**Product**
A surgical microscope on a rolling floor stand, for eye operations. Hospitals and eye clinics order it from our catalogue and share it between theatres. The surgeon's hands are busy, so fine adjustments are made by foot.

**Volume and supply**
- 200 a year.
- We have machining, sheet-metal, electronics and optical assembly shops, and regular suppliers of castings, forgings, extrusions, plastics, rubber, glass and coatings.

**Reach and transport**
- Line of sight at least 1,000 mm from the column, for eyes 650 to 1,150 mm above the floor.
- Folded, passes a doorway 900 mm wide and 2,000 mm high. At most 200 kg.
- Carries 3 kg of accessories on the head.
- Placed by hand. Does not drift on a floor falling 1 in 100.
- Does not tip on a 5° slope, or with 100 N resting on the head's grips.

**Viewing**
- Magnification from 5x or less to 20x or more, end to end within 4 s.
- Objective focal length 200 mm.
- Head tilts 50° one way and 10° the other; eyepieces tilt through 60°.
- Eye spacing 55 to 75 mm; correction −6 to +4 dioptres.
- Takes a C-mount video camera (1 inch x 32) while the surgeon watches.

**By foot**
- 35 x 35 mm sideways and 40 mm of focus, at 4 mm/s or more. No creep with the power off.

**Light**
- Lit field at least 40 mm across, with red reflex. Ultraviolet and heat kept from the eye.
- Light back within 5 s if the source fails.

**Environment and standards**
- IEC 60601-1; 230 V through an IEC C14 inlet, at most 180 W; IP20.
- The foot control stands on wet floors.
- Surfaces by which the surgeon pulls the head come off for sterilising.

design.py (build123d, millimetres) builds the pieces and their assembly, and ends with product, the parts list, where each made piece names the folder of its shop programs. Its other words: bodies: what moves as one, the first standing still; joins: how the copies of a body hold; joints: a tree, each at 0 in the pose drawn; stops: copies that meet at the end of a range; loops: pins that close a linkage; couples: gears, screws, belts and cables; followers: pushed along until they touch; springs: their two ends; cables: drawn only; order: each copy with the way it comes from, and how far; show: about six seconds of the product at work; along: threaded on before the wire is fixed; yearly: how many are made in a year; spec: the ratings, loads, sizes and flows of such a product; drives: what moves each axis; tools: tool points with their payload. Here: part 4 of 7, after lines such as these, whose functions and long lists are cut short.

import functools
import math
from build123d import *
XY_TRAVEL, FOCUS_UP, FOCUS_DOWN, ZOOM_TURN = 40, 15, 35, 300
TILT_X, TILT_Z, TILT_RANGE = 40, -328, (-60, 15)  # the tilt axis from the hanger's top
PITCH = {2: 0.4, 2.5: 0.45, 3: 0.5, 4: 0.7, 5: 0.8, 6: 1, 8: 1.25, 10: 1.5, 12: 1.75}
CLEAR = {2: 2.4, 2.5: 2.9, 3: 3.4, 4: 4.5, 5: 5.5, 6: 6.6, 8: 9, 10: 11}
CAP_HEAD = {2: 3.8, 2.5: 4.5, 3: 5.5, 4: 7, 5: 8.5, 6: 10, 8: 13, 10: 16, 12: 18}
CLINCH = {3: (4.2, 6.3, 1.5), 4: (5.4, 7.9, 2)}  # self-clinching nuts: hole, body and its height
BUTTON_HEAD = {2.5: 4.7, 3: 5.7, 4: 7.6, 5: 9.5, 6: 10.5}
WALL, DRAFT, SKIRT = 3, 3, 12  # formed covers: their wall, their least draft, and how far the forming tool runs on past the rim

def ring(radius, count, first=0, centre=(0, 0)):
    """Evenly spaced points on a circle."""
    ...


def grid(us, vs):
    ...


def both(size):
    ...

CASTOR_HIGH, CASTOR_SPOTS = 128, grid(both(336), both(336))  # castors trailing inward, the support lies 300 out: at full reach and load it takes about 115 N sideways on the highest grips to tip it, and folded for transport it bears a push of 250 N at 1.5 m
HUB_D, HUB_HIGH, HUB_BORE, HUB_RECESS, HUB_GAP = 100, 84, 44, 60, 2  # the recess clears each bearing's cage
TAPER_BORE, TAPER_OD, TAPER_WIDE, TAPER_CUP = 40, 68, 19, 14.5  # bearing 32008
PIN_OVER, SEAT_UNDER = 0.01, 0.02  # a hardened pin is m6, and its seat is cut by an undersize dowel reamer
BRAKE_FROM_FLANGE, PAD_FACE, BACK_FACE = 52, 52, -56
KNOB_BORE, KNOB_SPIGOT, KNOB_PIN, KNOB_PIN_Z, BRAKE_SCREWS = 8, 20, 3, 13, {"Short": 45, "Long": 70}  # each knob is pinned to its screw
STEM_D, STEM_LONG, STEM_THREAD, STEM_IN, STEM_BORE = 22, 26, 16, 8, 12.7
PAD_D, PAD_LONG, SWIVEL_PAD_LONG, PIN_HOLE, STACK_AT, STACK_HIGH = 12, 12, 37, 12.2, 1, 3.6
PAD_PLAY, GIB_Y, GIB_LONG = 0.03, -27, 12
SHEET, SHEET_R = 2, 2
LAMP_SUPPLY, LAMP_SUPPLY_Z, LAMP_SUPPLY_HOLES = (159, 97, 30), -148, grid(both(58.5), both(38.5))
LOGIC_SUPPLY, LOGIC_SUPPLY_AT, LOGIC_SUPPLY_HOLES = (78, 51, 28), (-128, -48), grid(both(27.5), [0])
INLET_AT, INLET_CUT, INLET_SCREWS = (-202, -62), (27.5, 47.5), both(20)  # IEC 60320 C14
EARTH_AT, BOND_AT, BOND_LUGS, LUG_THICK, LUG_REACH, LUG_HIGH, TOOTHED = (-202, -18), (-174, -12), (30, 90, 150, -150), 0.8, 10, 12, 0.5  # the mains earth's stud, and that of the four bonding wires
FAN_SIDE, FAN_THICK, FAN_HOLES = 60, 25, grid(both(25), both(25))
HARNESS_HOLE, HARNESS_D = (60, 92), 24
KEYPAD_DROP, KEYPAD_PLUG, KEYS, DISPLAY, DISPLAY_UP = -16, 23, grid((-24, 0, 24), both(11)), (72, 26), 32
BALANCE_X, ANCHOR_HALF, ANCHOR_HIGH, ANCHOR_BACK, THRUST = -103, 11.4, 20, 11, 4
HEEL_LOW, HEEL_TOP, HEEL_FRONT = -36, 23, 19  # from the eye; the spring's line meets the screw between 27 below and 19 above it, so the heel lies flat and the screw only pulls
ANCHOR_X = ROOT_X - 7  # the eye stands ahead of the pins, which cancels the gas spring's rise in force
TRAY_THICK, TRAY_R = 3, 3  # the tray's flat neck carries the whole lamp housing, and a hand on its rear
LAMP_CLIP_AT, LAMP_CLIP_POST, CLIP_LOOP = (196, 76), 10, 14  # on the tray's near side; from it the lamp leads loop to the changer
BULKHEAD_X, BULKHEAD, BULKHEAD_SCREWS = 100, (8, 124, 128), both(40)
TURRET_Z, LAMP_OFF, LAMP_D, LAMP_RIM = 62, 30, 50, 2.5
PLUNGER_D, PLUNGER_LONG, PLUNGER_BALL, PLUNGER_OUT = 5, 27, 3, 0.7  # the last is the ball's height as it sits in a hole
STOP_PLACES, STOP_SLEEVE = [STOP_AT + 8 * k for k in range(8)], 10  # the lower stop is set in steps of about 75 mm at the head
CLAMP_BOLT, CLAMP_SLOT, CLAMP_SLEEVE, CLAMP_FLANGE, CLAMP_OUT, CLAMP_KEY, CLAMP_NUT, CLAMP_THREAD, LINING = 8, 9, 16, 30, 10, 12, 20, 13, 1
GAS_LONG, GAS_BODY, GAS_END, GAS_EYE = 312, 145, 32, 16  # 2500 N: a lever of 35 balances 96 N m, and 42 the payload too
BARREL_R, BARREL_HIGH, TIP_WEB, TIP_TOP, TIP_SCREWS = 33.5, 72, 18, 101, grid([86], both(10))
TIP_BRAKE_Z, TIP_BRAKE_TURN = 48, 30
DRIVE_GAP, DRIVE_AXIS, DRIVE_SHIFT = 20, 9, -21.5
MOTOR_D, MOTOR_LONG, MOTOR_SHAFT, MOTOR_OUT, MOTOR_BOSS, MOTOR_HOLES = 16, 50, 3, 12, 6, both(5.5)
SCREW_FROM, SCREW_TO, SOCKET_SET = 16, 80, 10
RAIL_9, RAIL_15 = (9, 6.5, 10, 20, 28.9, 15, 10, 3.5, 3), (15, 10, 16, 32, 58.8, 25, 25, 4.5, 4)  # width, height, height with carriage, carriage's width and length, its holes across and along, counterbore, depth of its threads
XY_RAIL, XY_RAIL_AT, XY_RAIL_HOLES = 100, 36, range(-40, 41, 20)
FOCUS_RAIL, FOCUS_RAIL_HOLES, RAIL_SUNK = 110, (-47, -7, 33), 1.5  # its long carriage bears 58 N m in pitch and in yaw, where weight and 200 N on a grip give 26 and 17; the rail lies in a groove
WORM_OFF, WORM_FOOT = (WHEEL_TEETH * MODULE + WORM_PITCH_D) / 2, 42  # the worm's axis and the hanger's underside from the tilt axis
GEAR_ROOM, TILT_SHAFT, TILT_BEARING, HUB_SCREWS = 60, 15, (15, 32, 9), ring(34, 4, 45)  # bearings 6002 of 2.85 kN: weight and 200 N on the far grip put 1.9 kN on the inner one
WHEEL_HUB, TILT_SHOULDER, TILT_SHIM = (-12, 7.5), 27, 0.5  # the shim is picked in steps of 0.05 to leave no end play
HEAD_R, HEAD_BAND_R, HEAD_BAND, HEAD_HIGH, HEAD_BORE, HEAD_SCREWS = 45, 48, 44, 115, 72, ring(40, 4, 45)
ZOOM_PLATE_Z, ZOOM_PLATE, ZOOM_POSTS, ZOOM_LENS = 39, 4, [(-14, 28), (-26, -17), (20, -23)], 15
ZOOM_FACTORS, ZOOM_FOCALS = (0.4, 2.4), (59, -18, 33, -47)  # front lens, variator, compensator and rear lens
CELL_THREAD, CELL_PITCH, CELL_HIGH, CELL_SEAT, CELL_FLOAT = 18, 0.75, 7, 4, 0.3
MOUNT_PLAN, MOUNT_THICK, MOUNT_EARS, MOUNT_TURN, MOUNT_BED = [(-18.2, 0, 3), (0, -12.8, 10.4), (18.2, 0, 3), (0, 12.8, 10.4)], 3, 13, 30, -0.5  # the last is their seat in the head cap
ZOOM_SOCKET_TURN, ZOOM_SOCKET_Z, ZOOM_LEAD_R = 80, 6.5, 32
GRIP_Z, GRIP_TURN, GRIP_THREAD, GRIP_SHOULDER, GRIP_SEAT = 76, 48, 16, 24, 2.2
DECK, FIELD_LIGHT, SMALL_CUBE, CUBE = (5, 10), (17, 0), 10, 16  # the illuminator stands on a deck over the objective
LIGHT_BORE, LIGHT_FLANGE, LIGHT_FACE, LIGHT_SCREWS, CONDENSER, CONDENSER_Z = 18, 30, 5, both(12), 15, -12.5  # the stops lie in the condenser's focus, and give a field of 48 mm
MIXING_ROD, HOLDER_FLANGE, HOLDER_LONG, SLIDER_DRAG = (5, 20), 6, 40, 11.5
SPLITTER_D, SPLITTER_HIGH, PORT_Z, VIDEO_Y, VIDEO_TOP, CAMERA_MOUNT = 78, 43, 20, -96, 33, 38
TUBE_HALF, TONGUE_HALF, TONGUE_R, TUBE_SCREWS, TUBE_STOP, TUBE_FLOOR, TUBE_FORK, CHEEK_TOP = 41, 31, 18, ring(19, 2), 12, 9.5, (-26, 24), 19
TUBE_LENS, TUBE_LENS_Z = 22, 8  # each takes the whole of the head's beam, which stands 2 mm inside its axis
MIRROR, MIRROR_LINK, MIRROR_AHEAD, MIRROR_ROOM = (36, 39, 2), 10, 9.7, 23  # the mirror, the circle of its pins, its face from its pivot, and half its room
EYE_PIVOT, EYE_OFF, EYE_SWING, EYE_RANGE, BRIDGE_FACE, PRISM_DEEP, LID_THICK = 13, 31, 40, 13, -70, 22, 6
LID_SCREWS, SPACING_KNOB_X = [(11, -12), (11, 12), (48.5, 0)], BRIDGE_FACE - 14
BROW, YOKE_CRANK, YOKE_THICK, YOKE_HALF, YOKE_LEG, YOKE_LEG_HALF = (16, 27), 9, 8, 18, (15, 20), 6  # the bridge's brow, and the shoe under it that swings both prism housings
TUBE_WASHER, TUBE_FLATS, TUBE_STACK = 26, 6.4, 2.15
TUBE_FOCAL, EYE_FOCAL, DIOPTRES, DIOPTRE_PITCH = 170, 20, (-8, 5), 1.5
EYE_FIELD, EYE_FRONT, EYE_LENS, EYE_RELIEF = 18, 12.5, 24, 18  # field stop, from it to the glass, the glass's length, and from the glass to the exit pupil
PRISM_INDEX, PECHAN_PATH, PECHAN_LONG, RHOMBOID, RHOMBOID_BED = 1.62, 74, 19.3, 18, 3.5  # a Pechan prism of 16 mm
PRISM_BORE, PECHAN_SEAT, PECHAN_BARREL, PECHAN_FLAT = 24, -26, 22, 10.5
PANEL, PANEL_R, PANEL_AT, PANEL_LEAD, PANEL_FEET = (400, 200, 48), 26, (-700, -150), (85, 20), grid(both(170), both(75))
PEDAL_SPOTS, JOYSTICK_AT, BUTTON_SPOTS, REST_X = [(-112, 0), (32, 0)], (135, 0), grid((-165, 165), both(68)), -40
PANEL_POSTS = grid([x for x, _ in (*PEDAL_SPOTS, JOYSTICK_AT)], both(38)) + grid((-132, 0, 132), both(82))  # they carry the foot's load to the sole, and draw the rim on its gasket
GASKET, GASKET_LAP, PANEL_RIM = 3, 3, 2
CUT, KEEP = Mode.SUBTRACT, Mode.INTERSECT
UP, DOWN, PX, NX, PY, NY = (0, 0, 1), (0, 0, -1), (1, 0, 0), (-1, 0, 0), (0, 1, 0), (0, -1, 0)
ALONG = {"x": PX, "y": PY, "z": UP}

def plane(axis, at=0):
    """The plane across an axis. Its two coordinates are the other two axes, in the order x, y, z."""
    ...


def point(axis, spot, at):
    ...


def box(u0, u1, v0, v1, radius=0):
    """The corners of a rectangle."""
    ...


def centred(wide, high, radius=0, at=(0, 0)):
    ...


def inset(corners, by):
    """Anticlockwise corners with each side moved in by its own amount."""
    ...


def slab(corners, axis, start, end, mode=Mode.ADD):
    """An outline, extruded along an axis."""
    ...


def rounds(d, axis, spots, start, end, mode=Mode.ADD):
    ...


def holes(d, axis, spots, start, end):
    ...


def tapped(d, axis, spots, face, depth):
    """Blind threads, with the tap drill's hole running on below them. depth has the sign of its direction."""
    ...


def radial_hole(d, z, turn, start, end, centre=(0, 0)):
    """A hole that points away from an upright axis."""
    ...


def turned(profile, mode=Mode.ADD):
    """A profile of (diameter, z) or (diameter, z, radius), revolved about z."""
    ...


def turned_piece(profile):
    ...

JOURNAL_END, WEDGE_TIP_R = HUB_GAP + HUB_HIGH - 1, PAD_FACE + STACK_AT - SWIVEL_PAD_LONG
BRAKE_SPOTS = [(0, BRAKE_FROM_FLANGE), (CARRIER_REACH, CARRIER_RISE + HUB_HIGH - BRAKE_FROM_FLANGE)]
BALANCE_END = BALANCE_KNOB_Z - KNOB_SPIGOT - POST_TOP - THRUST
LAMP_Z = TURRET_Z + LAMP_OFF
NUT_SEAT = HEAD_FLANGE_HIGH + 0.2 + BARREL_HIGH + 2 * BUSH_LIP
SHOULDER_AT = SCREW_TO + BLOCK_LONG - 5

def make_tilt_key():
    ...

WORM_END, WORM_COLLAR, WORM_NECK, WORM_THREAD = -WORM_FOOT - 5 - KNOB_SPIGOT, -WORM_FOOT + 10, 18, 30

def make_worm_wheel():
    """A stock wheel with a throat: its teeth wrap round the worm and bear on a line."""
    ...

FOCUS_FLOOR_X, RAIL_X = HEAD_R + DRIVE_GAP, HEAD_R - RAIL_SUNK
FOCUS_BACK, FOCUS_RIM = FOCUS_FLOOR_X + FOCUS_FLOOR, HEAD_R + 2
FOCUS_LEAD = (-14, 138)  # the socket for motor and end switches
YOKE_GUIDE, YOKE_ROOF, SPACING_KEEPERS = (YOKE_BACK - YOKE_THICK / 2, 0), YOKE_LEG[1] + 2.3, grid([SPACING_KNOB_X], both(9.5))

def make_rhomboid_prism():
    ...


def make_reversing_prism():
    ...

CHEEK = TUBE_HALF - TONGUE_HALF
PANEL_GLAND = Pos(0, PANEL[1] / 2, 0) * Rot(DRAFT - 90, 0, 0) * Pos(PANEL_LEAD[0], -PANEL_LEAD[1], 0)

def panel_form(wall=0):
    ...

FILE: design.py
def make_foot_panel():
    top = PANEL[2]
    with BuildPart() as panel:
        add(panel_form())
        add(panel_form(WALL), mode=CUT)
        split(bisect_by=plane("z", PANEL_RIM))
        holes(30.5, "z", PEDAL_SPOTS + [JOYSTICK_AT], top - WALL, top)
        holes(22.5, "z", BUTTON_SPOTS, top - WALL, top)
        holes(CLEAR[4], "z", PANEL_POSTS + grid([REST_X], both(60)), top - WALL, top)
        with Locations(PANEL_GLAND):
            Cylinder(16.2 / 2, 4 * WALL, mode=CUT)
    return panel.part


def make_panel_gasket():
    with BuildPart() as gasket:
        slab(inset(centred(*PANEL[:2], PANEL_R), -GASKET_LAP), "z", 0, GASKET)
        slab(inset(centred(*PANEL[:2], PANEL_R), WALL + GASKET_LAP), "z", 0, GASKET, CUT)
    return gasket.part


def make_panel_sole():
    with BuildPart() as sole:
        slab(inset(centred(*PANEL[:2], PANEL_R), -GASKET_LAP), "z", 0, 3)
        holes(CLEAR[4], "z", PANEL_POSTS, 0, 3)
        slab([(-PANEL[0] / 2 + 5, -45), (-PANEL[0] / 2 - 50, -45, 20), (-PANEL[0] / 2 - 50, 45, 20), (-PANEL[0] / 2 + 5, 45)], "z", 0, 3)
        slab(box(-PANEL[0] / 2 - 38, -PANEL[0] / 2 - 10, -33, 33, 10), "z", 0, 3, CUT)  # it hangs on a hook by this eye
    return sole.part


def make_footrest():
    with BuildPart() as rest:
        slab([(-85, 0), (85, 0), (78, 36, 10), (-78, 36, 10)], "x", -12, 12)
        tapped(4, "z", grid([0], both(60)), 0, 12)
    return rest.part


# ---- Bought parts, modelled simply ----
def hexagon(across):
    return ring(across / math.sqrt(3), 6)


def tube_of(bore, outside, start, end):
    return turned_piece([(bore, start), (outside, start), (outside, end), (bore, end)])


def make_cap_screw(d, long):
    with BuildPart() as screw:
        turned([(0, -long), (0.76 * d, -long), (d, 0.12 * d - long), (d, 0), (CAP_HEAD[d], 0), (CAP_HEAD[d], 0.9 * d), (CAP_HEAD[d] - 0.2 * d, d), (0, d)])
        slab(hexagon(0.8 * d), "z", 0.45 * d, d, CUT)
    return screw.part


def make_button_screw(d, long):
    with BuildPart() as screw:
        turned([(0, -long), (0.76 * d, -long), (d, 0.12 * d - long), (d, 0), (BUTTON_HEAD[d], 0), (BUTTON_HEAD[d], 0.08 * d), (1.5 * d, 0.42 * d, 0.6 * d), (0.8 * d, 0.55 * d), (0, 0.55 * d)])
        slab(hexagon(0.62 * d), "z", 0.2 * d, d, CUT)
    return screw.part


def make_keeper_screw():
    with BuildPart() as screw:
        add(make_button_screw(3, 6))
        rounds(6.9, "z", [(0, 0)], 0, 0.6)
    return screw.part


def make_set_screw(d, long, tip=0.12):
    with BuildPart() as screw:
        turned([(0, -long), (d - 2 * tip * d, -long), (d, tip * d - long), (d, 0), (0, 0)])
        slab(hexagon(d / 2), "z", -min(d, long) / 2, 0, CUT)
    return screw.part


def make_dowel(d, long):
    return turned_piece([(0, 0), (d - 0.6, 0), (d, 0.5), (d, long - 0.5), (d - 0.6, long), (0, long)])


def make_roll_pin(d, long):
    with BuildPart() as pin:
        turned([(0.6 * d, 0), (d - 0.6, 0), (d, 0.6), (d, long - 0.6), (d - 0.6, long), (0.6 * d, long)])
        slab(box(0, d, -0.15, 0.15), "z", 0, long, CUT)
    return pin.part


def make_stud(d, long):
    return turned_piece([(0, -long), (d, -long), (d, 0), (0, 0)])


def make_nut(d, across, high):
    with BuildPart() as nut:
        slab(hexagon(across), "z", 0, high)
        holes(d, "z", [(0, 0)], 0, high)
    return nut.part


def make_lock_nut(d, across, body, high):
    with BuildPart() as nut:
        add(make_nut(d, across, body))
        turned([(d, body), (across - 1, body), (0.8 * across, high), (d, high)])
    return nut.part


def make_standoff(d, long, stud):
    """Hexagonal, with a stud below z = 0 and a thread in its top."""
    with BuildPart() as post:
        slab(hexagon({3: 5.5, 4: 7}[d]), "z", 0, long)
        rounds(d, "z", [(0, 0)], -stud, 0)
        holes(d, "z", [(0, 0)], long, long - min(10, long - 1))
    return post.part


def make_spacer_post(long):
    with BuildPart() as post:
        slab(hexagon(7), "z", 0, long)
        holes(4, "z", [(0, 0)], 0, 10)
        holes(4, "z", [(0, 0)], long - 10, long)
    return post.part


def make_clinch_nut(d):
    shank, body, high = CLINCH[d]
    return turned_piece([(d, -0.9), (shank, -0.9), (shank, 0), (body, 0), (body, high), (d, high)])


def make_ring_lug():
    """Its barrel is bent up."""
    with BuildPart() as lug:
        rounds(8, "z", [(0, 0)], 0, LUG_THICK)
        slab(box(0, LUG_REACH, -1.8, 1.8), "z", 0, LUG_THICK)
        rounds(4, "z", [(LUG_REACH, 0)], 0, LUG_HIGH)
        holes(4.3, "z", [(0, 0)], 0, LUG_THICK)
    return lug.part


def make_bush(bore, outside, long, flange, thick):
    """Its flange lies on z = 0 and it reaches down."""
    return turned_piece([(bore, thick - long), (outside, thick - long), (outside, 0), (flange, 0), (flange, thick), (bore, thick)])


def make_e_clip():
    with BuildPart() as clip:
        rounds(18.5, "z", [(0, 0)], 0, 1.1)
        holes(9, "z", [(0, 0)], 0, 1.1)
        slab([(0, -4), (10, -4), (10, 4), (0, 4)], "z", 0, 1.1, CUT)
    return clip.part


def make_ball_ring(bore, outside, wide, inner):
    split_at = bore + 0.32 * (outside - bore)
    return tube_of(bore, split_at, 0, wide) if inner else tube_of(split_at + 0.1, outside, 0, wide)


def make_taper_cup():
    return turned_piece([(56.5, 0), (TAPER_OD - 2, 0), (TAPER_OD, 1), (TAPER_OD, TAPER_CUP), (63.6, TAPER_CUP)])


def make_taper_cone():
    """The inner ring with its rollers and cage."""
    return turned_piece([(TAPER_BORE, 0), (48, 0), (48, 2), (57.4, 2), (63.5, TAPER_CUP), (58, 16), (53, 16), (53, TAPER_WIDE), (TAPER_BORE + 1, TAPER_WIDE), (TAPER_BORE, TAPER_WIDE - 0.5)])


def make_locknut():
    with BuildPart() as nut:
        turned([(TAPER_BORE, 0), (50, 0), (58, 2.5), (58, 9), (TAPER_BORE, 9)])
        with PolarLocations(29, 4):
            Box(5, 6, 30, mode=CUT)
    return nut.part


def make_disc_springs():
    """Four cup springs in series, as pressed."""
    step = STACK_HIGH / 4
    inner = [(6.2, 0), (6.2, 0.7), (11, step), (6.2, 2 * step - 0.7), (6.2, 2 * step + 0.7), (11, 3 * step), (6.2, STACK_HIGH - 0.7), (6.2, STACK_HIGH)]
    outer = [(8, STACK_HIGH), (12.5, 3 * step + 0.7), (12.5, 3 * step - 0.7), (8, 2 * step), (12.5, step + 0.7), (12.5, step - 0.7), (8, 0)]
    return turned_piece(inner + outer)


def make_castor_head():
    return turned_piece([(0, -9.9), (17, -9.9), (17, -7.9), (12, -7.9), (12, -5), (50, -5), (50, 0, 2.5), (12, 0), (12, 24), (10, 25), (0, 25)])


CASTOR_AXLE = (36, 50 - CASTOR_HIGH)


def make_castor_fork():
    with BuildPart() as fork:
        slab(centred(46, 41, 8), "z", -7.7, -5.2)
        for y in (-20.5, 18):
            slab([(-15, -7), (28, -92, 9), (52, -84, 9), (15, -7)], "y", y, y + 2.5)
        slab([(14, -26), (58, -28, 30), (72, -36), (98, -36), (98, -33), (73, -33), (59, -25, 30), (14, -23)], "y", -18, 18)  # brake pedal
        rounds(8, "y", [CASTOR_AXLE], -23, 23)
        holes(12.2, "z", [(0, 0)], -8, -5)
    return fork.part


def make_castor_wheel():
    return turned_piece([(8.2, -17.8), (18, -17.8), (18, -8), (74, -8), (74, -16), (100, -16, 6), (100, 16, 6), (74, 16), (74, 8), (18, 8), (18, 17.8), (8.2, 17.8)])


def make_gas_tube():
    with BuildPart() as tube:
        slab(box(-10, GAS_END, -8, 8, 0), "y", -6, 6)
        slab(box(-10, -4, -10, 10), "y", -6, 6, CUT)
        rounds(20, "y", [(0, 0)], -6, 6)
        rounds(28, "x", [(0, 0)], GAS_END, GAS_END + GAS_BODY)
        fillet(tube.edges().filter_by(GeomType.CIRCLE).filter_by(lambda e: abs(e.radius - 14) < 0.01), 3)
        holes(14.2, "x", [(0, 0)], GAS_END + 6, GAS_END + GAS_BODY)
        holes(10.1, "y", [(0, 0)], -6, 6)
    return tube.part


def make_gas_rod():
    with BuildPart() as rod:
        slab(box(-GAS_END, 0, -8, 8), "y", -6, 6)
        rounds(GAS_EYE + 8, "y", [(0, 0)], -6, 6)
        rounds(14, "x", [(0, 0)], 5 - GAS_END - GAS_BODY, -GAS_END)
        holes(GAS_EYE, "y", [(0, 0)], -6, 6)
    return rod.part


def make_motor(long=MOTOR_LONG):
    """Planetary gearhead, motor and encoder, with the face on z = 0."""
    with BuildPart() as motor:
        turned([(0, -long), (15, -long), (15, 8 - long), (MOTOR_D, 8 - long), (MOTOR_D, 33 - long), (15.4, 33 - long), (15.4, 33.5 - long), (MOTOR_D, 33.5 - long), (MOTOR_D, 0), (MOTOR_BOSS, 0), (MOTOR_BOSS, 1), (3.1, 1), (3.1, -5), (0, -5)])
        holes(2, "z", grid(MOTOR_HOLES, [0]), 0, -4)
    return motor.part


def make_motor_shaft():
    with BuildPart() as shaft:
        rounds(MOTOR_SHAFT, "z", [(0, 0)], -5, MOTOR_OUT)
        slab(box(1, 2, -2, 2), "z", 3, MOTOR_OUT, CUT)
    return shaft.part


def rail_section(size, play):
    half, high = size[0] / 2 + play, size[1] + play
    side = [(half, -play), (half, high - 3), (half - 0.8, high - 2.4), (half - 0.8, high - 1.6), (half, high - 1), (half, high)]
    return side + [(-y, z) for y, z in side[::-1]]


def make_rail(size, long, spots):
    with BuildPart() as rail:
        slab(rail_section(size, 0), "x", -long / 2, long / 2)
        holes(3.5, "z", grid(spots, [0]), 0, size[1])
        holes(6, "z", grid(spots, [0]), size[1] - size[7], size[1])
    return rail.part


def carriage_holes(size):
    return grid(both(size[6] / 2), both(size[5] / 2))


def make_carriage(size):
    with BuildPart() as carriage:
        slab(box(-size[3] / 2, size[3] / 2, size[2] / 4, size[2]), "x", -size[4] / 2, size[4] / 2)
        slab(rail_section(size, 0.03), "x", -size[4], size[4], CUT)
        holes(3, "z", carriage_holes(size), size[2], size[2] - size[8])
    return carriage.part


def make_end_switch():
    with BuildPart() as switch:
        slab(centred(16, 8), "z", 0, 8)
        holes(CLEAR[2.5], "z", [(0, 0)], 0, 8)
    return switch.part


def make_supply(size, spots):
    long, wide, high = size
    with BuildPart() as supply:
        slab(centred(long, wide), "z", 0, high)
        slab(box(long / 2 - 15, long, 2 - wide / 2, wide), "z", 8, high, CUT)
        for k in range(-3, 4) if wide > 60 else range(-2, 3):
            slab(centred(10, 6, 0, (long / 2 - 7, 8 * k)), "z", 8, 18)  # screw terminals
        slab(centred(long - 40, wide - 16, 2, (-8, 0)), "z", high - 0.5, high, CUT)
        holes(3, "z", spots, 0, 3)
    return supply.part


def make_fan():
    with BuildPart() as fan:
        slab(centred(FAN_SIDE, FAN_SIDE, 4), "z", 0, FAN_THICK)
        holes(57, "z", [(0, 0)], 0, FAN_THICK)
        rounds(30, "z", [(0, 0)], 1, FAN_THICK - 2)
        with PolarLocations(21, 7):
            with Locations(Pos(0, 0, FAN_THICK / 2) * Rot(35, 0, 0)):
                Box(15.5, 1.2, 18)
        holes(4.3, "z", FAN_HOLES, 0, FAN_THICK)
    return fan.part


def make_inlet():
    with BuildPart() as inlet:
        slab([(-15.5, -25.7), (15.5, -25.7), (15.5, -9), (25, -4, 3), (25, 4, 3), (15.5, 9), (15.5, 25.7), (-15.5, 25.7), (-15.5, 9), (-25, 4, 3), (-25, -4, 3), (-15.5, -9)], "z", 0, 3)
        slab(centred(INLET_CUT[0] - 0.5, INLET_CUT[1] - 0.5, 2), "z", -28, 0)
        slab(centred(24, 17, 3, (0, -13.5)), "z", -14, 3, CUT)
        slab(centred(19, 12, 1, (0, 15)), "z", 3, 7)  # mains switch
        holes(CLEAR[3], "z", grid(INLET_SCREWS, [0]), 0, 3)
    return inlet.part


def make_panel_unit(neck, collar, high, below):
    """A round unit for a panel: its collar above z = 0, its threaded neck below."""
    return turned_piece([(0, -below), (neck, -below), (neck, 0), (collar, 0), (collar, 4), (0.75 * collar, 4), (0.7 * collar, high, 0.2 * collar if high > 12 else 0), (0, high)])


def make_pedal():
    with BuildPart() as pedal:
        slab([(-70, 12, 3), (-26, 0), (26, 0), (70, 12, 3), (70, 26, 4), (0, 20, 40), (-70, 26, 4)], "x", -25, 25)
        slab([(-42, 0), (42, 0), (39, 18, 5), (-39, 18, 5)], "y", -14, 14)  # the pivot's housing
        for y in range(28, 64, 7):  # ribbed treads
            for side in (-1, 1):
                slab(centred(40, 3.5, 1, (0, side * y)), "z", 18, 21.2 + 6 * y / 70)
        rounds(30, "z", [(0, 0)], -30, 0)
    return pedal.part


def make_booted_switch(neck, collar, high, below):
    """A foot switch in a rubber boot of three steps."""
    steps = [corner for k in range(3) for d in [collar * (1 - 0.18 * k)] for corner in ((d, 0.2 * high * k), (d, 0.2 * high * (k + 1), 0.05 * collar))]
    return turned_piece([(0, -below), (neck, -below), (neck, 0), *steps, (0.46 * collar, 0.6 * high), (0.44 * collar, high, 0.15 * collar), (0, high)])


def make_display():
    with BuildPart() as display:
        slab(centred(*DISPLAY), "z", -4, 0)
    return display.part


def make_key():
    with BuildPart() as key:
        slab(centred(6.6, 6), "z", 0, 3.5)
        turned([(0, 3.5), (3.5, 3.5), (3.5, 5.5), (12, 5.5), (12, 12.5, 1.5), (0, 12.5)])
    return key.part


def make_lamp():
    """A halogen reflector lamp in its ceramic holder; the rim lies on z = 0 and the light goes to -z."""
    return turned_piece([(0, 12), (4, 12), (4, 24), (14, 24), (38, 12, 20), (42, 0), (LAMP_D, 0), (LAMP_D, LAMP_RIM), (46, LAMP_RIM), (42, 15, 22), (17, 29), (17, 46), (0, 46)])


def make_breaker():
    with BuildPart() as breaker:
        slab(centred(9, 31, 4), "z", 0, 1)
        rounds(16, "z", [(0, 0)], 0, 11)
        holes(CLEAR[3], "z", grid([0], both(12)), 0, 1)
    return breaker.part


def make_lens(d, edge, crown):
    """Its flat face lies on z = 0; a negative crown makes it concave."""
    with BuildPart() as lens:
        with BuildSketch(Plane.XZ):
            with BuildLine():
                Polyline((0, edge + crown), (0, 0), (d / 2, 0), (d / 2, edge))
                TangentArc((0, edge + crown), (d / 2, edge), tangent=(1, 0)) if crown else Line((0, edge), (d / 2, edge))
            make_face()
        revolve(axis=Axis.Z)
    return lens.part


def make_prism(corners, wide):
    with BuildPart() as prism:
        slab(corners, "y", -wide / 2, wide / 2)
    return prism.part


def make_mixing_rod():
    with BuildPart() as rod:
        slab(hexagon(MIXING_ROD[0]), "z", 0, MIXING_ROD[1])
    return rod.part


def make_light_guide_end():
    return turned_piece([(0, -20), (7, -20), (7, 0), (12, 0), (12, 16), (9, 24), (0, 24)])


def make_thumb_screw(d, long, head, high, tip=0.5):
    with BuildPart() as screw:
        turned([(0, -long), (d - 2 * tip, -long), (d, tip - long), (d, 0), (0.7 * head, 0), (0.7 * head, 0.3 * high), (head, 0.35 * high), (head, high, 0.15 * head), (0, high)])
    return screw.part


def make_tube_springs():
    """Two cup springs, rim to rim, as pressed."""
    half = TUBE_STACK / 2
    return turned_piece([(8.2, 0), (10, 0), (16, half - 0.9), (16, half + 0.9), (10, TUBE_STACK), (8.2, TUBE_STACK), (8.2, TUBE_STACK - 0.9), (14.5, half), (8.2, 0.9)])


def make_camera():
    with BuildPart() as camera:
        slab(centred(60, 60, 12), "z", 0, 132)
        fillet(camera.edges().group_by(Axis.Z)[-1], 8)
        holes(25.4, "z", [(0, 0)], 0, 6)
    return camera.part


def make_p_clamp(bore):
    """A cushioned P-clip, with its screw on the origin."""
    loop = [(CLIP_LOOP, bore / 2 + 2)]
    with BuildPart() as clip:
        slab(box(-5, CLIP_LOOP, 0, 1.5), "y", -4.5, 4.5)
        rounds(bore + 4, "y", loop, -4.5, 4.5)
        holes(bore, "y", loop, -4.5, 4.5)
        holes(CLEAR[4], "z", [(0, 0)], 0, 1.5)
    return clip.part


def make_ball_plunger():
    with BuildPart() as plunger:
        add(make_set_screw(PLUNGER_D, PLUNGER_LONG))
        with Locations((0, 0, PLUNGER_BALL / 2 - PLUNGER_LONG - PLUNGER_OUT)):
            Sphere(PLUNGER_BALL / 2)
    return plunger.part


def make_changer_knob():
    with BuildPart() as knob:
        turned([(6.05, 0), (28, 0), (28, 13, 2), (0, 13), (0, 10), (6.05, 10)])
        holes(6, "z", ring(16, 10, 18), 0, 13)
        radial_hole(4, 5, 0, 0, 14)
    return knob.part


def make_cable_clip():
    """A P-clip for two leads, with its screw on the origin."""
    with BuildPart() as clip:
        slab(box(-6, 30, 0, 13, 6), "y", -5, 5)
        slab(box(-6, 6, 1.5, 13), "y", -5, 5, CUT)
        slab(box(-6, 12, 0, 1.5), "y", -5, 5)
        slab(box(8, 28.5, 1.5, 11.5, 4.9), "y", -5, 5, CUT)
        holes(CLEAR[4], "z", [(0, 0)], 0, 2)
    return clip.part


def make_plug(d, long):
    """Its cable enters at z = long."""
    return turned_piece([(0, 0), (d, 0, 2), (d, 0.55 * long, 4), (0.4 * d, 0.75 * long), (0.32 * d, long), (0, long)])


def make_mains_connector():
    with BuildPart() as connector:
        slab(centred(23.9, 16.9, 3), "z", -17, 0)
        slab(centred(27, 20, 4), "z", 0, 22)
        rounds(12, "y", [(0, 13)], -30, 0)
    return connector.part


def make_gland():
    with BuildPart() as gland:
        slab(hexagon(19), "z", 0, 3.5)
        turned([(10, -8), (16, -8), (16, 0), (15.2, 0), (15.2, 5.5), (21.2, 5.5), (21.2, 19), (15.2, 25), (10, 25)])
        holes(10, "z", [(0, 0)], 0, 3.5)
    return gland.part


def make_grommet(hole, panel, bore):
    return turned_piece([(bore, -1.5), (hole + 5, -1.5), (hole + 5, 0), (hole, 0), (hole, panel), (hole + 5, panel), (hole + 5, panel + 1.5), (bore, panel + 1.5)])


# ---- The pieces: what each is made of, or bought as ----
WHITE, GREY, DARK, BLACK = "#e4e2dc", "#aaa49c", "#55585c", "#17181a"
ALU, STAINLESS, COVER = "aluminium 6061-T6", "stainless steel 303", "ABS V0"
PIECES, SHAPES = {}, {}


def thread(male, d, pitch, start, end):
    """A thread between two points, or between two heights on z."""
    start, end = (p if isinstance(p, tuple) else (0, 0, p) for p in (start, end))
    return {"male": male, "d": d, "pitch": pitch, "from": list(start), "to": list(end)}


def made(material, finish, *names):
    for name in names:
        PIECES[name] = {"folder": name.lower().replace(" ", "_"), "material": material, "finish": finish}


def threads(name, *listed):
    PIECES[name]["threads"] = list(listed)


def bought(name, sold_as, shape, **more):
    PIECES[name] = {"bought": sold_as, **more}
    SHAPES[name] = shape
    return name


made("cast iron", f"{DARK} paint", "Base")
made("mild steel S235", f"{DARK} paint", "Ballast plate", "Panel sole")
made("mild steel S235", "#b4b4b6 paint", "Column", "Column flange", "Column cap")
made("mild steel S235", f"{BLACK} paint", "Transport grip")
made("steel DC01", "#8d8f92 paint", "Chassis")
made("steel DC01", "zinc steel", "Keypad bracket", "Lamp hood")
made("mild steel S235", "zinc steel", "Lamp tray")
made("stainless steel 304", "stainless steel", "Lamp turret", "Key washer", "Changer shaft")
made("stainless spring steel 301", "stainless steel", "Lamp keeper")
PIECES["Lamp keeper"]["flexible"] = True
made("spring steel", "steel", "Zoom spring")
made("foam", "black rubber", "Panel gasket")
made("felt", "black felt", "Tube wiper")
made("alloy steel 42CrMo4", "nickel", "Swivel shaft")
made("alloy steel 42CrMo4", "blackened steel", "Balance screw", "Tilt shaft", "Worm", "Long pin", "Short pin", "Spring pin", "Short brake screw", "Long brake screw", "Draw bolt")
made(STAINLESS, "stainless steel", "Friction stem", "Head shaft", "Securing nut", "Lead screw", "Cam shaft", "Tilt spacer", "Tube pivot", "Spacing screw", "Brake sleeve", "Brake nut")
made("phosphor bronze", "bronze", "Friction pad", "Swivel pad", "Spring anchor", "Slide nut", "Focus nut", "Spring spacer", "Worm bush", "Guide sleeve")
made("brass C360", "brass", "Zoom gear", "Zoom cam", "Variator", "Compensator", "Lens cell")
made(ALU, "black anodised", "Lens mount")
made("aluminium 5052-H32", "black anodised", "Stop slider", "Reflex shutter")
made("aluminium A356", "aluminium", "Carrier body")
made(ALU, "aluminium", "Shoulder block", "Upper link", "Stop block", "Lamp bulkhead", "Fibre socket", "Light tube", "Turret hub", "Filter arm", "Motor block", "Bearing block", "Top plate", "Middle plate", "Bottom plate", "Handgrip", "Dovetail ring", "Keypad stay", "Guide holder")
made(ALU, f"{GREY} paint", "Lower link")
made(ALU, f"{WHITE} paint", "Shoulder neck", "Tip block", "Upper hanger", "Lower hanger", "Hub cap", "Focus housing", "Head body", "Head cap", "Objective mount", "Splitter body", "Video port", "Tube bridge", "Prism housing", "Prism lid", "Spacing shoe")
made(ALU, "#9c9c9c paint", "Video elbow", "Tube base")
made(ALU, f"{BLACK} paint", "Grip saddle", "Zoom plate", "Mirror lever", "Objective cell", "Camera ring", "Eyepiece", "Dioptre ring")
made("aluminium 5052-H32", f"{WHITE} paint", "XY floor", "XY shutter", "Focus lid", "Lamp door")
made("aluminium 5052-H32", f"{BLACK} paint", "Vent grille")
made(COVER, f"{WHITE} plastic", "Base cover", "Carrier cover left", "Carrier cover right", "Box cover left", "Box cover right", "Lamp cover near", "Lamp cover far", "Arm cover", "XY cover")
made(COVER, f"{DARK} plastic", "Foot panel")
made("PA12", f"{WHITE} paint", "Tip cover", "Tube cowl")
made("PA12", f"{BLACK} plastic", "Cable hook", "Keypad bezel", "Lead clamp", "Air duct", "Dust flap")
made("acetal (POM)", f"{BLACK} plastic", "Knob", "Spacing knob", "Footrest")
made("silicone", f"{BLACK} rubber", "Grip cap", "Eyecup")
made("FR4", "green", "Controller board", "Keypad board")

SWIVEL_THREAD, BALANCE_THREAD = (JOURNAL_END, JOURNAL_END + 13), (BALANCE_END + KNOB_SPIGOT, -22)
STEM_FACE = [(*ring(r, 1, TIP_BRAKE_TURN - 90)[0], TIP_BRAKE_Z) for r in (BARREL_R, BARREL_R - 11)]
threads("Swivel shaft", thread(True, TAPER_BORE, 1.5, *SWIVEL_THREAD))
threads("Friction stem", thread(True, STEM_THREAD, 1, -STEM_IN, -1.5), thread(False, 10, 1.5, 10, STEM_LONG))
threads("Carrier body", *[thread(False, STEM_THREAD, 1, (x, -PAD_FACE, z), (x, 11 - PAD_FACE, z)) for x, z in BRAKE_SPOTS])
threads("Draw bolt", thread(True, CLAMP_BOLT, PITCH[CLAMP_BOLT], CLAMP_OUT - 1, CLAMP_OUT + 13))
threads("Brake nut", thread(False, CLAMP_BOLT, PITCH[CLAMP_BOLT], 0, -CLAMP_THREAD))
threads("Tip block", thread(False, STEM_THREAD, 1, *STEM_FACE))
for size, long in BRAKE_SCREWS.items():
    threads(f"{size} brake screw", thread(True, 10, 1.5, KNOB_SPIGOT - long, 0))
threads("Balance screw", thread(True, 10, 1.5, *BALANCE_THREAD))
threads("Spring anchor", thread(False, 10, 1.5, *[(BALANCE_X - ANCHOR_X, 0, z) for z in (HEEL_LOW, HEEL_LOW + 24)]))
threads("Head shaft", thread(True, 20, 1.5, NUT_SEAT + 3, NUT_SEAT + 13))
threads("Securing nut", thread(False, 20, 1.5, 0, 13))
threads("Lead screw", thread(True, 6, 1, SCREW_FROM + 1.5, SHOULDER_AT), thread(True, 4, 0.7, SHOULDER_AT + 5, SHOULDER_AT + 9))
for nut, travel in (("Slide nut", XY_TRAVEL), ("Focus nut", FOCUS_UP + FOCUS_DOWN)):
    threads(nut, thread(False, 6, 1, *[(x, 0, DRIVE_GAP - DRIVE_AXIS) for x in both((SCREW_TO - SCREW_FROM - travel) / 2)]))
threads("Worm bush", thread(True, WORM_THREAD, 1.5, 2.5, 10))
threads("Lower hanger", thread(False, WORM_THREAD, 1.5, *[(TILT_X + WORM_OFF, 0, TILT_Z - WORM_FOOT + z) for z in (0, 13)]))
threads("Head cap", thread(False, 8, 1, *[(*ring(r, 1, ZOOM_SOCKET_TURN)[0], ZOOM_SOCKET_Z) for r in (HEAD_R - 0.5, ZOOM_LEAD_R + 3)]))
threads("Fibre socket", thread(True, 16, 1, -8, -1.5))
threads("Lamp bulkhead", thread(False, 16, 1, (0, 0, LAMP_Z), (BULKHEAD[0], 0, LAMP_Z)))
threads("Handgrip", thread(True, GRIP_THREAD, 1, -8.7, -GRIP_SEAT - 1.5))
threads("Head body", *[thread(False, GRIP_THREAD, 1, *[(*ring(r, 1, 180 + side * GRIP_TURN)[0], GRIP_Z) for r in (HEAD_R - GRIP_SEAT, HEAD_BORE / 2)]) for side in (-1, 1)])
threads("Focus housing", thread(False, 12, 1.5, (FOCUS_BACK, *FOCUS_LEAD), (RAIL_X + RAIL_15[2], *FOCUS_LEAD)))
threads("Objective mount", thread(False, 65, 1, -8, 2))
threads("Objective cell", thread(True, 65, 1, -6, 0))
threads("Lens cell", thread(True, CELL_THREAD, CELL_PITCH, 0, CELL_SEAT + 1.5))
threads("Lens mount", thread(False, CELL_THREAD, CELL_PITCH, 0, MOUNT_THICK))
threads("Camera ring", thread(True, 25.4, 0.794, CAMERA_MOUNT + 1.5, CAMERA_MOUNT + 4))
threads("Eyepiece", thread(True, 24, 1, -5.5, -1.5), thread(False, 24, DIOPTRE_PITCH, 4.5, 14))
threads("Dioptre ring", thread(True, 24, DIOPTRE_PITCH, 8.3, 15))
threads("Tube pivot", thread(True, 6, 1, -7.5, -1.5), thread(True, 8, 1.25, CHEEK + 3, CHEEK + 15.5))
threads("Tube bridge", *[thread(False, 6, 1, (0, side * TONGUE_HALF, 0), (0, side * MIRROR_ROOM, 0)) for side in (-1, 1)])
threads("Spacing screw", thread(True, 6, 1, 12, YOKE_ROOF - 1.3))
threads("Spacing shoe", thread(False, 6, 1, *[(SPACING_KNOB_X, 0, z) for z in YOKE_LEG]))
threads("Prism lid", thread(False, 24, 1, (EYE_OFF, 0, 0), (EYE_OFF, 0, LID_THICK)))

TAPER, GAS, CASTOR = "taper roller bearing 32008, 40 x 68 x 19", "gas spring 14/28 with eyes of 10 and 16, stroke 100, length 312, 2500 N", "swivel castor 100 x 32, M12 x 25, brake, 80 kg"
GEARMOTOR = "planetary gear motor 16 mm with encoder, 19:1, 12 V, 300 rpm, 0.1 N m, 0.45 A, ball bearings"
SLOW_GEARMOTOR = "planetary gear motor 16 mm with encoder, 370:1, 12 V, 15 rpm, 0.25 N m, 0.45 A, ball bearings"
bought("Castor head", CASTOR, make_castor_head, material="zinc steel", finish="zinc steel", grams=82, threads=[thread(True, 12, 1.75, 0, 25)])
bought("Castor fork", CASTOR, make_castor_fork, material="zinc steel", finish="zinc steel", grams=218)
bought("Castor wheel", CASTOR, make_castor_wheel, material="rubber", finish="grey", grams=230)
bought("Taper bearing cup", TAPER, make_taper_cup, material="bearing steel 100Cr6", finish="ground steel", grams=89)
bought("Taper bearing cone", TAPER, make_taper_cone, material="bearing steel 100Cr6", finish="ground steel", grams=181)
bought("Locknut", "self-locking shaft nut KM8, M40 x 1.5", make_locknut, material="steel C45", finish="blackened steel", grams=85, threads=[thread(False, TAPER_BORE, 1.5, 0, 9)])
bought("Disc springs", "stack of four disc springs DIN 2093 A, 12.5 x 6.2 x 0.7, 660 N, 4.0 free", make_disc_springs, material="spring steel", finish="blackened steel", grams=2)
bought("Gas spring tube", GAS, make_gas_tube, material="mild steel S235", finish="black paint", grams=230)
bought("Gas spring rod", GAS, make_gas_rod, material="steel C45", finish="chrome", grams=240)
bought("Balance bush", "wrapped plain bush 10 x 12 x 10, steel and PTFE", lambda: tube_of(10, 12, -10.5, -0.5), material="steel", finish="steel", grams=2.5)
for part, start, end, grams in (("seat", 0, 1, 3), ("cage", 1.02, THRUST, 6)):
    bought(f"Thrust bearing {part}", "needle thrust bearing AXK 1024 with two washers, 10 x 24 x 4", functools.partial(tube_of, 10.1, 24, start, end), material="bearing steel 100Cr6", finish="ground steel", grams=grams)
bought("Hole plug", "snap-in hole plug 22, for a wall of 4", lambda: turned_piece([(0, 0), (20, 0), (20, -5.5), (21.4, -5.5), (22.6, -4.1), (21.9, -4.1), (21.9, 0), (25, 0), (23, 1), (0, 1)]), material="LDPE", finish=f"{GREY} plastic", grams=0.8)
bought("Worm wheel", "throated bronze worm wheel, module 2, 26 teeth, for a right-hand worm of 24 with one start, bore 15 H7 with keyway", make_worm_wheel, material="phosphor bronze", finish="bronze", grams=260)
bought("Tilt key", "parallel key DIN 6885 A, 5 x 5 x 18", make_tilt_key, material="steel C45", finish="steel", grams=3.3)
bought("Tilt shim", "bearing shim ring 26 x 31.8 x 0.5", lambda: tube_of(26, TILT_BEARING[1] - 0.2, 0, TILT_SHIM), material="steel", finish="steel", grams=1)
bought("E-clip", "DIN6799 9", make_e_clip)
bought("Gearmotor", GEARMOTOR, make_motor, material="steel", finish="steel", grams=58, threads=[thread(False, 2, 0.4, (x, 0, 0), (x, 0, -4)) for x in MOTOR_HOLES])
bought("Gearmotor shaft", GEARMOTOR, make_motor_shaft, material="steel", finish="steel", grams=1)
bought("Zoom gearmotor", SLOW_GEARMOTOR, lambda: make_motor(MOTOR_LONG + 7), material="steel", finish="steel", grams=66, threads=PIECES["Gearmotor"]["threads"])
bought("Zoom gearmotor shaft", SLOW_GEARMOTOR, make_motor_shaft, material="steel", finish="steel", grams=1)
for kind, size, build, long, spots, grams in (("Slide", RAIL_9, "two standard carriages", XY_RAIL, XY_RAIL_HOLES, (38, 16)), ("Focus", RAIL_15, "long carriage", FOCUS_RAIL, FOCUS_RAIL_HOLES, (117, 92))):
    sold_as = f"profile rail and carriage miniature {size[0]}, {build}, {long} long"
    bought(f"{kind} rail", sold_as, functools.partial(make_rail, size, long, spots), material="stainless steel 420", finish="ground steel", grams=grams[0])
    bought(f"{kind} carriage", sold_as, functools.partial(make_carriage, size), material="stainless steel 420", finish="steel", grams=grams[1], threads=[thread(False, 3, 0.5, (*s, size[2]), (*s, size[2] - size[8])) for s in carriage_holes(size)])
for number, size in ((624, (4, 13, 5)), (6002, TILT_BEARING)):
    for part in ("inner", "outer"):
        bought(f"Bearing {number} {part} ring", f"BEARING {number}", functools.partial(make_ball_ring, *size, part == "inner"))
bought("End switch", "miniature inductive proximity sensor 8 x 8 x 16, 2 mm on all metals, 12 V, 10 mA, NPN open collector, normally closed", make_end_switch, material="PBT-GF30", finish="#d9a400 plastic", grams=3)
for name, size, spots, sold_as, grams in (("Lamp supply", LAMP_SUPPLY, LAMP_SUPPLY_HOLES, "enclosed medical power supply for two halogen lamps in turn, 12 V 150 W, 12.5 A, dimmable, with a lamp-current signal, 159 x 97 x 30", 480), ("Logic supply", LOGIC_SUPPLY, LOGIC_SUPPLY_HOLES, "enclosed medical power supply 12 V 25 W, 2.1 A, 78 x 51 x 28", 170)):
    bought(name, sold_as, functools.partial(make_supply, size, spots), material="aluminium", finish="aluminium", grams=grams, threads=[thread(False, 3, 0.5, (*s, 0), (*s, 3)) for s in spots])
bought("Fan", "axial fan 60 x 60 x 25, 12 V 1.8 W, 38 m3/h", make_fan, material="PBT-GF30", finish="black plastic", grams=64)
bought("Mains inlet", "medical mains inlet C14 with two-pole switch and two fuses T 2.5 A, 250 V", make_inlet, material="PA6 V0", finish="black plastic", grams=30)
bought("Mains connector", "mains cord, moulded angled connector C13, 10 A", make_mains_connector, material="PVC", finish="black plastic", grams=28)
bought("Mains plug", "moulded mains plug with earth, 16 A 250 V", lambda: make_plug(37, 62), material="PVC", finish="black plastic", grams=45)

bought("Video plug", "camera lead's round plug, 12 poles, for the video recorder", lambda: make_plug(16, 44), material="PA6", finish="black plastic", grams=9)
bought("Display", "OLED display module 72 x 26, I2C, 5 V", make_display, material="glass", finish="#101828 plastic", grams=14)
bought("Key", "tactile switch 6 x 6 with a round cap of 12, 50 mA, for a board", make_key, material="PA6", finish="light grey plastic", grams=1.5)
bought("Lamp", "halogen reflector lamp 12 V 100 W, 50 mm, GZ6.35, in its ceramic holder", make_lamp, material="glass", finish="chrome", grams=45)
bought("Thermal breaker", "bimetal thermostat 250 V 16 A, opens at 85 C", make_breaker, material="bakelite", finish="black plastic", grams=6)
bought("Light guide end", "fibre light guide 4.8 mm, 2.2 m, end sleeve 7 mm", make_light_guide_end, material="stainless steel 304", finish="stainless steel", grams=14)
bought("Camera", "video camera, C-mount, 12 V 4 W, 60 x 60 x 132", make_camera, material="aluminium", finish=f"{BLACK} paint", grams=480, threads=[thread(False, 25.4, 0.794, 0, 6)])
bought("Lamp cable clamp", "steel P-clamp with silicone cushion, 6 mm, M4", lambda: make_p_clamp(6.4), material="stainless steel 304", finish="stainless steel", grams=4)
bought("Cord clamp", "steel P-clamp with rubber cushion, 8 mm, M4", lambda: make_p_clamp(8), material="stainless steel 304", finish="black rubber", grams=5)
bought("Changer bearing", "panel bearing bush for a 6 mm shaft, M12 x 1.5", lambda: turned_piece([(6.08, -8), (12, -8), (12, 0), (17, 0), (17, 2), (6.08, 2)]), material="brass C360", finish="brass", grams=9, threads=[thread(True, 12, 1.5, 0, -8)])
bought("Ball plunger", "long spring plunger M5 x 27 with a ball of 3, stainless, for 250 C, stroke 0.9, 6 to 11 N", make_ball_plunger, material="stainless steel 303", finish="stainless steel", grams=3, threads=[thread(True, PLUNGER_D, PITCH[PLUNGER_D], 0, -PLUNGER_LONG)])
bought("Changer knob", "control knob 28 x 13 for a 6 mm shaft, tapped M4", make_changer_knob, material="aluminium", finish=f"{WHITE} paint", grams=19, threads=[thread(False, 4, 0.7, (14, 0, 5), (2, 0, 5))])
bought("Door screw", "captive thumb screw M4 x 10", lambda: make_thumb_screw(4, 10, 13, 8), material="steel", finish="nickel", grams=7, threads=[thread(True, 4, 0.7, 0, -10)])
bought("Cable clip", "nylon P-clip for two leads, M4", make_cable_clip, material="PA6", finish="black plastic", grams=2)
bought("Stop knob", "steel thumb screw M6 x 16 with a red cap", lambda: make_thumb_screw(6, 16, 20, 22), material="steel", finish="#c0281e plastic", grams=30, threads=[thread(True, 6, 1, 0, -16)])
bought("Stop sleeve", "spacer sleeve 6.2 x 10 x 3.8", lambda: tube_of(6.2, STOP_SLEEVE, 0, 3.8), material="stainless steel 304", finish="stainless steel", grams=1.4)
bought("Securing screw", "thumb screw M4 x 22, cone point", lambda: make_thumb_screw(4, 22, 13, 12, 1.5), material="steel", finish="blackened steel", grams=7, threads=[thread(True, 4, 0.7, 0, -22)])
bought("Dovetail screw", "set screw with cone point M4 x 12, ISO 4027", lambda: make_set_screw(4, 12, 3 / 8), material="steel", finish="blackened steel", grams=0.9, threads=[thread(True, 4, 0.7, 0, -12)])
bought("Elbow screw", "set screw with cone point M4 x 20, ISO 4027", lambda: make_set_screw(4, 20, 3 / 8), material="steel", finish="blackened steel", grams=1.5, threads=[thread(True, 4, 0.7, 0, -20)])
bought("Zoom socket", "keyed circular connector with plug, 6 poles, M8 x 1", lambda: make_panel_unit(8, 11, 20, 7), material="PA6", finish="black rubber", grams=7, threads=[thread(True, 8, 1, 0, -7)])
bought("Tube springs", "stack of two disc springs DIN 2093 A, 16 x 8.2 x 0.9, 1000 N, 2.5 free", make_tube_springs, material="spring steel", finish="blackened steel", grams=2)
bought("Friction washer", "friction washer of brake lining 8.2 x 26 x 1", lambda: tube_of(8.2, TUBE_WASHER, 0, 1), material="phenolic laminate", finish=f"{DARK} plastic", grams=0.8)
bought("Drag pin", "spring plunger M3 x 5 with an acetal pin of 2, 10 N", lambda: turned_piece([(0, -6.4), (2, -6.4), (2, -5), (3, -5), (3, 0), (0, 0)]), material="stainless steel 303", finish="blackened steel", grams=0.3, threads=[thread(True, 3, 0.5, 0, -5)])
bought("Keeper screw", "flanged button screw M3 x 6, ISO 7380-2", make_keeper_screw, material="steel", finish="blackened steel", grams=0.6, threads=[thread(True, 3, 0.5, 0, -6)])
bought("Tube shim", "acetal thrust washer 8.2 x 16 x 0.5", lambda: tube_of(8.2, 16, 0, 0.5), material="acetal (POM)", finish="#3a3c40 plastic", grams=0.1)
bought("Tube nut", "ISO7040 M8", lambda: make_lock_nut(8, 13, 6.8, 9.2))
bought("Lead screw nut", "ISO4035 M4", lambda: make_nut(4, 7, 2.2))
bought("Balance nut", "ISO7040 M10", lambda: make_lock_nut(10, 16, 8.4, 11.4))
bought("Earth nut", "ISO4032 M4", lambda: make_nut(4, 7, 3.2))
bought("Earth stud", "STUD M4x15", lambda: turned_piece([(0, 0), (4, 0), (4, 15), (0, 15)]))
bought("Toothed washer", "serrated lock washer DIN 6798 A, 4.3 x 8 x 0.5", lambda: tube_of(4.3, 8, 0, TOOTHED), material="spring steel", finish="zinc steel", grams=0.1)
bought("Ring lug", "angled crimp ring terminal M4 for 1.5 mm2", make_ring_lug, material="copper", finish="nickel", grams=1.2)
bought("Panel foot", "FOOT 20x3", lambda: make_stud(20, 3))
bought("Panel post", "hexagon standoff M4 x 45, female-female, 7 across flats", lambda: make_spacer_post(PANEL[2] - WALL), material="brass C360", finish="nickel", threads=[thread(False, 4, 0.7, 0, 10), thread(False, 4, 0.7, 45, 35)])
bought("Cable gland", "GLAND M16", make_gland, finish="black plastic")
bought("Harness grommet", "rubber grommet 24 x 2", lambda: make_grommet(HARNESS_D, SHEET, 19), material="rubber", finish="black rubber", grams=2)
bought("Fan grommet", "silicone grommet 10 x 3", lambda: make_grommet(10, TRAY_THICK, 6), material="silicone", finish="black rubber", grams=0.5)
bought("Rocker pedal", "sealed two-way foot rocker switch, 12 V, IP68 with its panel seal, M30", make_pedal, material="PA6", finish="#9a9da2 plastic", grams=160, threads=[thread(True, 30, 1.5, 0, -30)])
for name, sold_as, size, grams in (("Joystick", "sealed four-way foot joystick switch, 12 V, IP68 with its panel seal", (30, 64, 62, 34), 140), ("Foot button", "sealed foot push button, 12 V, IP68 with its panel seal", (22, 36, 18, 26), 35), ("Foot socket", "keyed circular connector with plug, 16 poles", (16, 22, 26, 14), 30), ("Loom socket", "keyed circular connector with plug, 17 poles", (12, 16, 20, 9), 14)):
    bought(name, f"{sold_as}, M{size[0]}", functools.partial(make_panel_unit if "socket" in name else make_booted_switch, *size), material="PA6", finish="black rubber", grams=grams, threads=[thread(True, size[0], 1.5, 0, -size[3])])
for d in (12, 16, 22, 30):
    bought(f"Panel nut M{d}", f"panel nut M{d} x 1.5", functools.partial(make_nut, d, round(1.25 * d), 4), material="brass C360", finish="nickel", grams=round(d * d / 90, 1), threads=[thread(False, d, 1.5, 0, 4)])
for name, sold_as, shape in (
    ("Objective lens", "achromatic doublet 50 mm, f 200 mm, coated", lambda: make_lens(50, 10.4, 2.9)),
    ("Zoom lens", f"cemented doublet 15 mm, f {ZOOM_FOCALS[0]} mm, coated", lambda: make_lens(ZOOM_LENS, 2.1, 0.9)),
    ("Variator lens", f"cemented doublet 15 mm, f {ZOOM_FOCALS[1]} mm, coated", lambda: make_lens(ZOOM_LENS, 4, -1.6)),
    ("Compensator lens", f"cemented doublet 15 mm, f {ZOOM_FOCALS[2]} mm, coated", lambda: make_lens(ZOOM_LENS, 2.4, 1.6)),
    ("Rear lens", f"cemented doublet 15 mm, f {ZOOM_FOCALS[3]} mm, coated", lambda: make_lens(ZOOM_LENS, 3, -1)),
    ("Tube lens", f"achromatic doublet {TUBE_LENS} mm, f {TUBE_FOCAL} mm, coated", lambda: make_lens(TUBE_LENS, 3.3, 0.7)),
    ("Eye lens", f"wide-field eyepiece lens group 20 x {EYE_LENS}, f {EYE_FOCAL} mm, 12.5 x, front focus {EYE_FRONT} mm, eye relief {EYE_RELIEF} mm", lambda: make_lens(20, EYE_LENS - 1, 1)),
    ("Condenser lens", "singlet lens 15 mm, plano-convex, f 20 mm", lambda: make_lens(CONDENSER, 2, 3.2)),
    ("Mixing rod", "clad hexagonal glass mixing rod, 5 across flats x 20", make_mixing_rod),
    ("Retina stop", "glass disc 5 x 1.2 with an opaque spot of 1.2", lambda: make_lens(5, 1.2, 0)),
    ("UV filter", "ultraviolet cut filter 408 nm, 12 x 2", lambda: make_lens(12, 2, 0)),
    ("Blue filter", "blue barrier filter 15 x 2", lambda: make_lens(15, 2, 0)),
    ("Heat filter", "infrared mirror on fused silica 12 x 2, cuts from 700 nm", lambda: make_lens(12, 2, 0)),
    ("Light prism", "right-angle prism 10 mm", lambda: make_prism([(-5, -5), (5, 5), (-5, 5)], SMALL_CUBE)),
    ("Reflex cube", "beam splitter cube 10 mm, passes 80 %", lambda: make_prism(box(-5, 5, 0, SMALL_CUBE), SMALL_CUBE)),
    ("Field cube", "beam splitter cube 10 mm, passes 25 %", lambda: make_prism(box(-5, 5, 0, SMALL_CUBE), SMALL_CUBE)),
    ("Light trap", "black filter glass 38 x 16 x 2", lambda: make_prism(box(-2, 0, 0, CUBE), 38)),
    ("Video mirror", "right-angle mirror 26 x 14", lambda: make_prism([(-13, 0), (13, 0), (-13, 26)], 14)),
    ("Video lens", "achromatic doublet 15 mm, f 105 mm, coated", lambda: make_lens(ZOOM_LENS, 3.4, 0.5)),
    ("Tube mirror", "front-surface mirror 36 x 39 x 2", lambda: make_prism(box(-MIRROR[2], 0, *both(MIRROR[0] / 2)), MIRROR[1])),
    ("Reversing prism", f"Pechan reversing prism 16 mm of N-SK16 in a barrel {PRISM_BORE} x {PECHAN_BARREL} with a flat", make_reversing_prism),
    ("Splitter cube", "beam splitter cube 16 mm, 80:20", lambda: make_prism(box(-8, 8, 0, 16), 16)),
    ("Rhomboid prism", f"rhomboid prism {RHOMBOID} mm of N-SK16, offset {EYE_OFF}, corners rounded", make_rhomboid_prism),
):
    bought(name, sold_as, shape, material="glass", finish="clear")


def cap(d, long):
    return bought(f"Cap screw M{d}x{long}", f"ISO4762 M{d}x{long}", functools.partial(make_cap_screw, d, long))


def button(d, long):
    return bought(f"Button screw M{d}x{long}", f"ISO7380 M{d}x{long}", functools.partial(make_button_screw, d, long))


def cover_screw(d, long):
    return bought(f"Cover screw M{d}x{long}", f"ISO7380 M{d}x{long}", functools.partial(make_button_screw, d, long), finish=f"{WHITE} paint")


def sealing_screw(d, long):
    return bought(f"Sealing screw M{d}x{long}", f"button head sealing screw M{d} x {long}, with an O-ring under its head", functools.partial(make_button_screw, d, long), material="stainless steel 304", finish="blackened steel", threads=[thread(True, d, PITCH[d], 0, -long)])


def grub(d, long):
    return bought(f"Set screw M{d}x{long}", f"ISO4026 M{d}x{long}", functools.partial(make_set_screw, d, long))


def dowel(d, long):
    return bought(f"Dowel {d}x{long}", f"ISO2338 {d}x{long}", functools.partial(make_dowel, d, long))


def hard_pin(d, long):
    return bought(f"Hardened pin {d}x{long}", f"hardened dowel pin {d} m6 x {long}, steel, ISO 8734", functools.partial(make_dowel, d + PIN_OVER, long), material="hardened steel, 60 HRC", finish="ground steel")


def roll_pin(d, long):
    return bought(f"Roll pin {d}x{long}", f"slotted spring pin {d} x {long}, ISO 8752", functools.partial(make_roll_pin, d, long), material="spring steel", finish="blackened steel")


def standoff(d, long, male=6):
    listed = [thread(True, d, PITCH[d], 0, -male), thread(False, d, PITCH[d], long, long - min(10, long - 1))]
    return bought(f"Standoff M{d}x{long}", f"hexagon standoff M{d} x {long}, male and female", functools.partial(make_standoff, d, long, male), material="brass C360", finish="nickel", threads=listed)


def bush(*size):
    name = "x".join(map(str, size[:3]))
    return bought(f"Bush {name}", f"flanged plain bush {name}, flange {size[3]}, plastic", functools.partial(make_bush, *size), material="acetal (POM)", finish="#3a3c40 plastic")


# ---- Assembly, step by step: each step places its copies, gives them to a body and says which way they come ----
# Thread-locking compound goes on castor stems, friction stems, the worm's bush, tube pivots, lead screw nuts, the changer's plunger, set screws and all screws that carry the head.
PLACES, BODIES, JOINS, STEPS = {}, {"base": []}, [], [[]]


def at(frame, spot=(0, 0, 0), z=UP, x=None):
    """A place in a frame, by the directions of the piece's z and x."""
    return frame * Plane(spot, x_dir=x, z_dir=z).location


def way(frame, direction):
    return [round(v, 5) for v in (frame * Pos(direction)).position - frame.position]


def spot(frame, *xyz):
    return [round(v, 3) for v in (frame * Pos(*xyz)).position]


def lay(name, body, place):
    PLACES.setdefault(name, []).append(place)
    copy = f"{name}-{len(PLACES[name])}"
    BODIES.setdefault(body, []).append(copy)
    return copy


def step(copies, comes=None, travel=60, **more):
    STEPS[-1].append({"put": copies, **({"from": comes, "travel": travel} if comes and STEPS[-1] and "path" not in more else {}), **more})
    return copies


def put(name, body, place, comes=UP, travel=60, join=None, **more):
    """One copy, which comes along one of its own axes; join is the copy that holds it, and how."""
    copy = step([lay(name, body, place)], way(place, comes), travel, **more)[0]
    if join:
        JOINS.append([copy, *join])
    return copy


def screws(name, body, frame, axis, spots, seat, side=1, travel=None, **more):
    """A set of screws or posts whose heads look along an axis of the frame, or against it."""
    direction = Vector(ALONG[axis]) * side
    copies = [lay(name, body, at(frame, point(axis, s, seat), direction)) for s in spots]
    return step(copies, way(frame, direction), travel or float(name.rpartition("x")[2]) + 8, **more)


def clinch(d, body, sheet, *where, post=0, **more):
    """Self-clinching nuts, or posts of a length, pressed into a sheet."""
    if post:
        name = bought(f"Clinch post M{d}x{post}", f"STANDOFF M{d}x{post}", functools.partial(tube_of, d, CLINCH[d][0], 0, post))
    else:
        name = bought(f"Clinch nut M{d}", f"CLINCH M{d}", functools.partial(make_clinch_nut, d))
    JOINS.extend([copy, sheet, "press"] for copy in screws(name, body, *where, travel=6, **more))


def begin():
    STEPS.append([])


def finish(group, frame, comes, travel, then=None):
    """What was built aside since begin() goes on as one; then: a second move of its way, counted from its place outward."""
    steps = STEPS.pop()
    route = {"path": [way(frame, Vector(comes) * travel), way(frame, then)]} if then else {"from": way(frame, comes), "travel": travel}
    STEPS[-1].append({"group": group, "steps": steps})
    STEPS[-1].append({"put": [f"@{group}"], **(route if any("put" in s for s in STEPS[-1]) else {})})


def unit(place, comes, travel, *parts):
    """The parts of a bought unit, each as (name, body) or (name, body, own place), in one step."""
    return step([lay(p[0], p[1], place * p[2] if len(p) > 2 else place) for p in parts], way(place, comes), travel)


def set_screw(d, long, body, frame, z, tip, turn=0):
    """A set screw in a radial hole, with its tip so far from the axis."""
    return put(grub(d, long), body, at(frame * Rot(0, 0, turn), (tip + long, 0, z), PX), travel=long + 24)


def knob_on(body, place):
    knob = put("Knob", body, place, travel=KNOB_SPIGOT + 5)
    put(roll_pin(KNOB_PIN, 40), body, at(place, (-20, 0, KNOB_PIN_Z), PX), UP, 45, (knob, "press"))


def friction_set(body, place, name, long, pin=0):
    """The stem's shoulder lies on the place. The knob presses a bronze pad through cup springs."""
    pad = put(name, body, place * Pos(0, 0, STACK_AT - pin - long), travel=pin + long + 10)
    if pin:
        put(dowel(PAD_D, pin), body, place * Pos(0, 0, STACK_AT - pin), travel=pin + 10)
    begin()
    put("Friction stem", body, place)
    put("Disc springs", body, place * Pos(0, 0, STACK_AT), DOWN, 20)
    finish(f"stem {len(PLACES['Friction stem'])}", place, UP, 30)
    return pad


def swivel_brake(place, side):
    """The gib screw is run in until the pad just slides."""
    pad = friction_set("carrier", place, "Swivel pad", SWIVEL_PAD_LONG)
    put(grub(6, GIB_LONG), "carrier", at(place, (side * ((PAD_D - PAD_PLAY) / 2 + GIB_LONG), 0, -GIB_Y - PAD_FACE), (side, 0, 0)), UP, 55)
    return pad


def friction_knob(body, place, size):
    tip = STACK_AT + STACK_HIGH
    begin()
    screw = put(f"{size} brake screw", body, at(place, (0, 0, tip), DOWN, PX))
    knob_on(body, place * Pos(0, 0, tip + BRAKE_SCREWS[size] - KNOB_SPIGOT))
    finish(f"knob on {screw}", place, UP, BRAKE_SCREWS[size])


def gearmotor(body, rotor, place, flat=0, name="Gearmotor"):
    """The motor and its two screws, on a wall 2 thick."""
    parts = unit(place, DOWN, 20, (name, body), (f"{name} shaft", rotor, Rot(0, 0, flat)))
    screws(cap(2, 5), body, place, "z", grid(MOTOR_HOLES, [0]), 2)
    return parts


def ball_bearing(number, housing, shaft, place, comes, travel=30):
    return unit(place, comes, travel, (f"Bearing {number} outer ring", housing), (f"Bearing {number} inner ring", shaft))


def taper_bearing(housing, shaft, frame, flange_side):
    """On a swivel shaft: the backs of the two cups face each other."""
    place = at(frame, (0, 0, HUB_GAP + TAPER_WIDE), DOWN) if flange_side else frame * Pos(0, 0, HUB_GAP + HUB_HIGH - TAPER_WIDE)
    return unit(place, DOWN if flange_side else UP, 110, ("Taper bearing cup", housing), ("Taper bearing cone", shaft))


WORLD = Location()
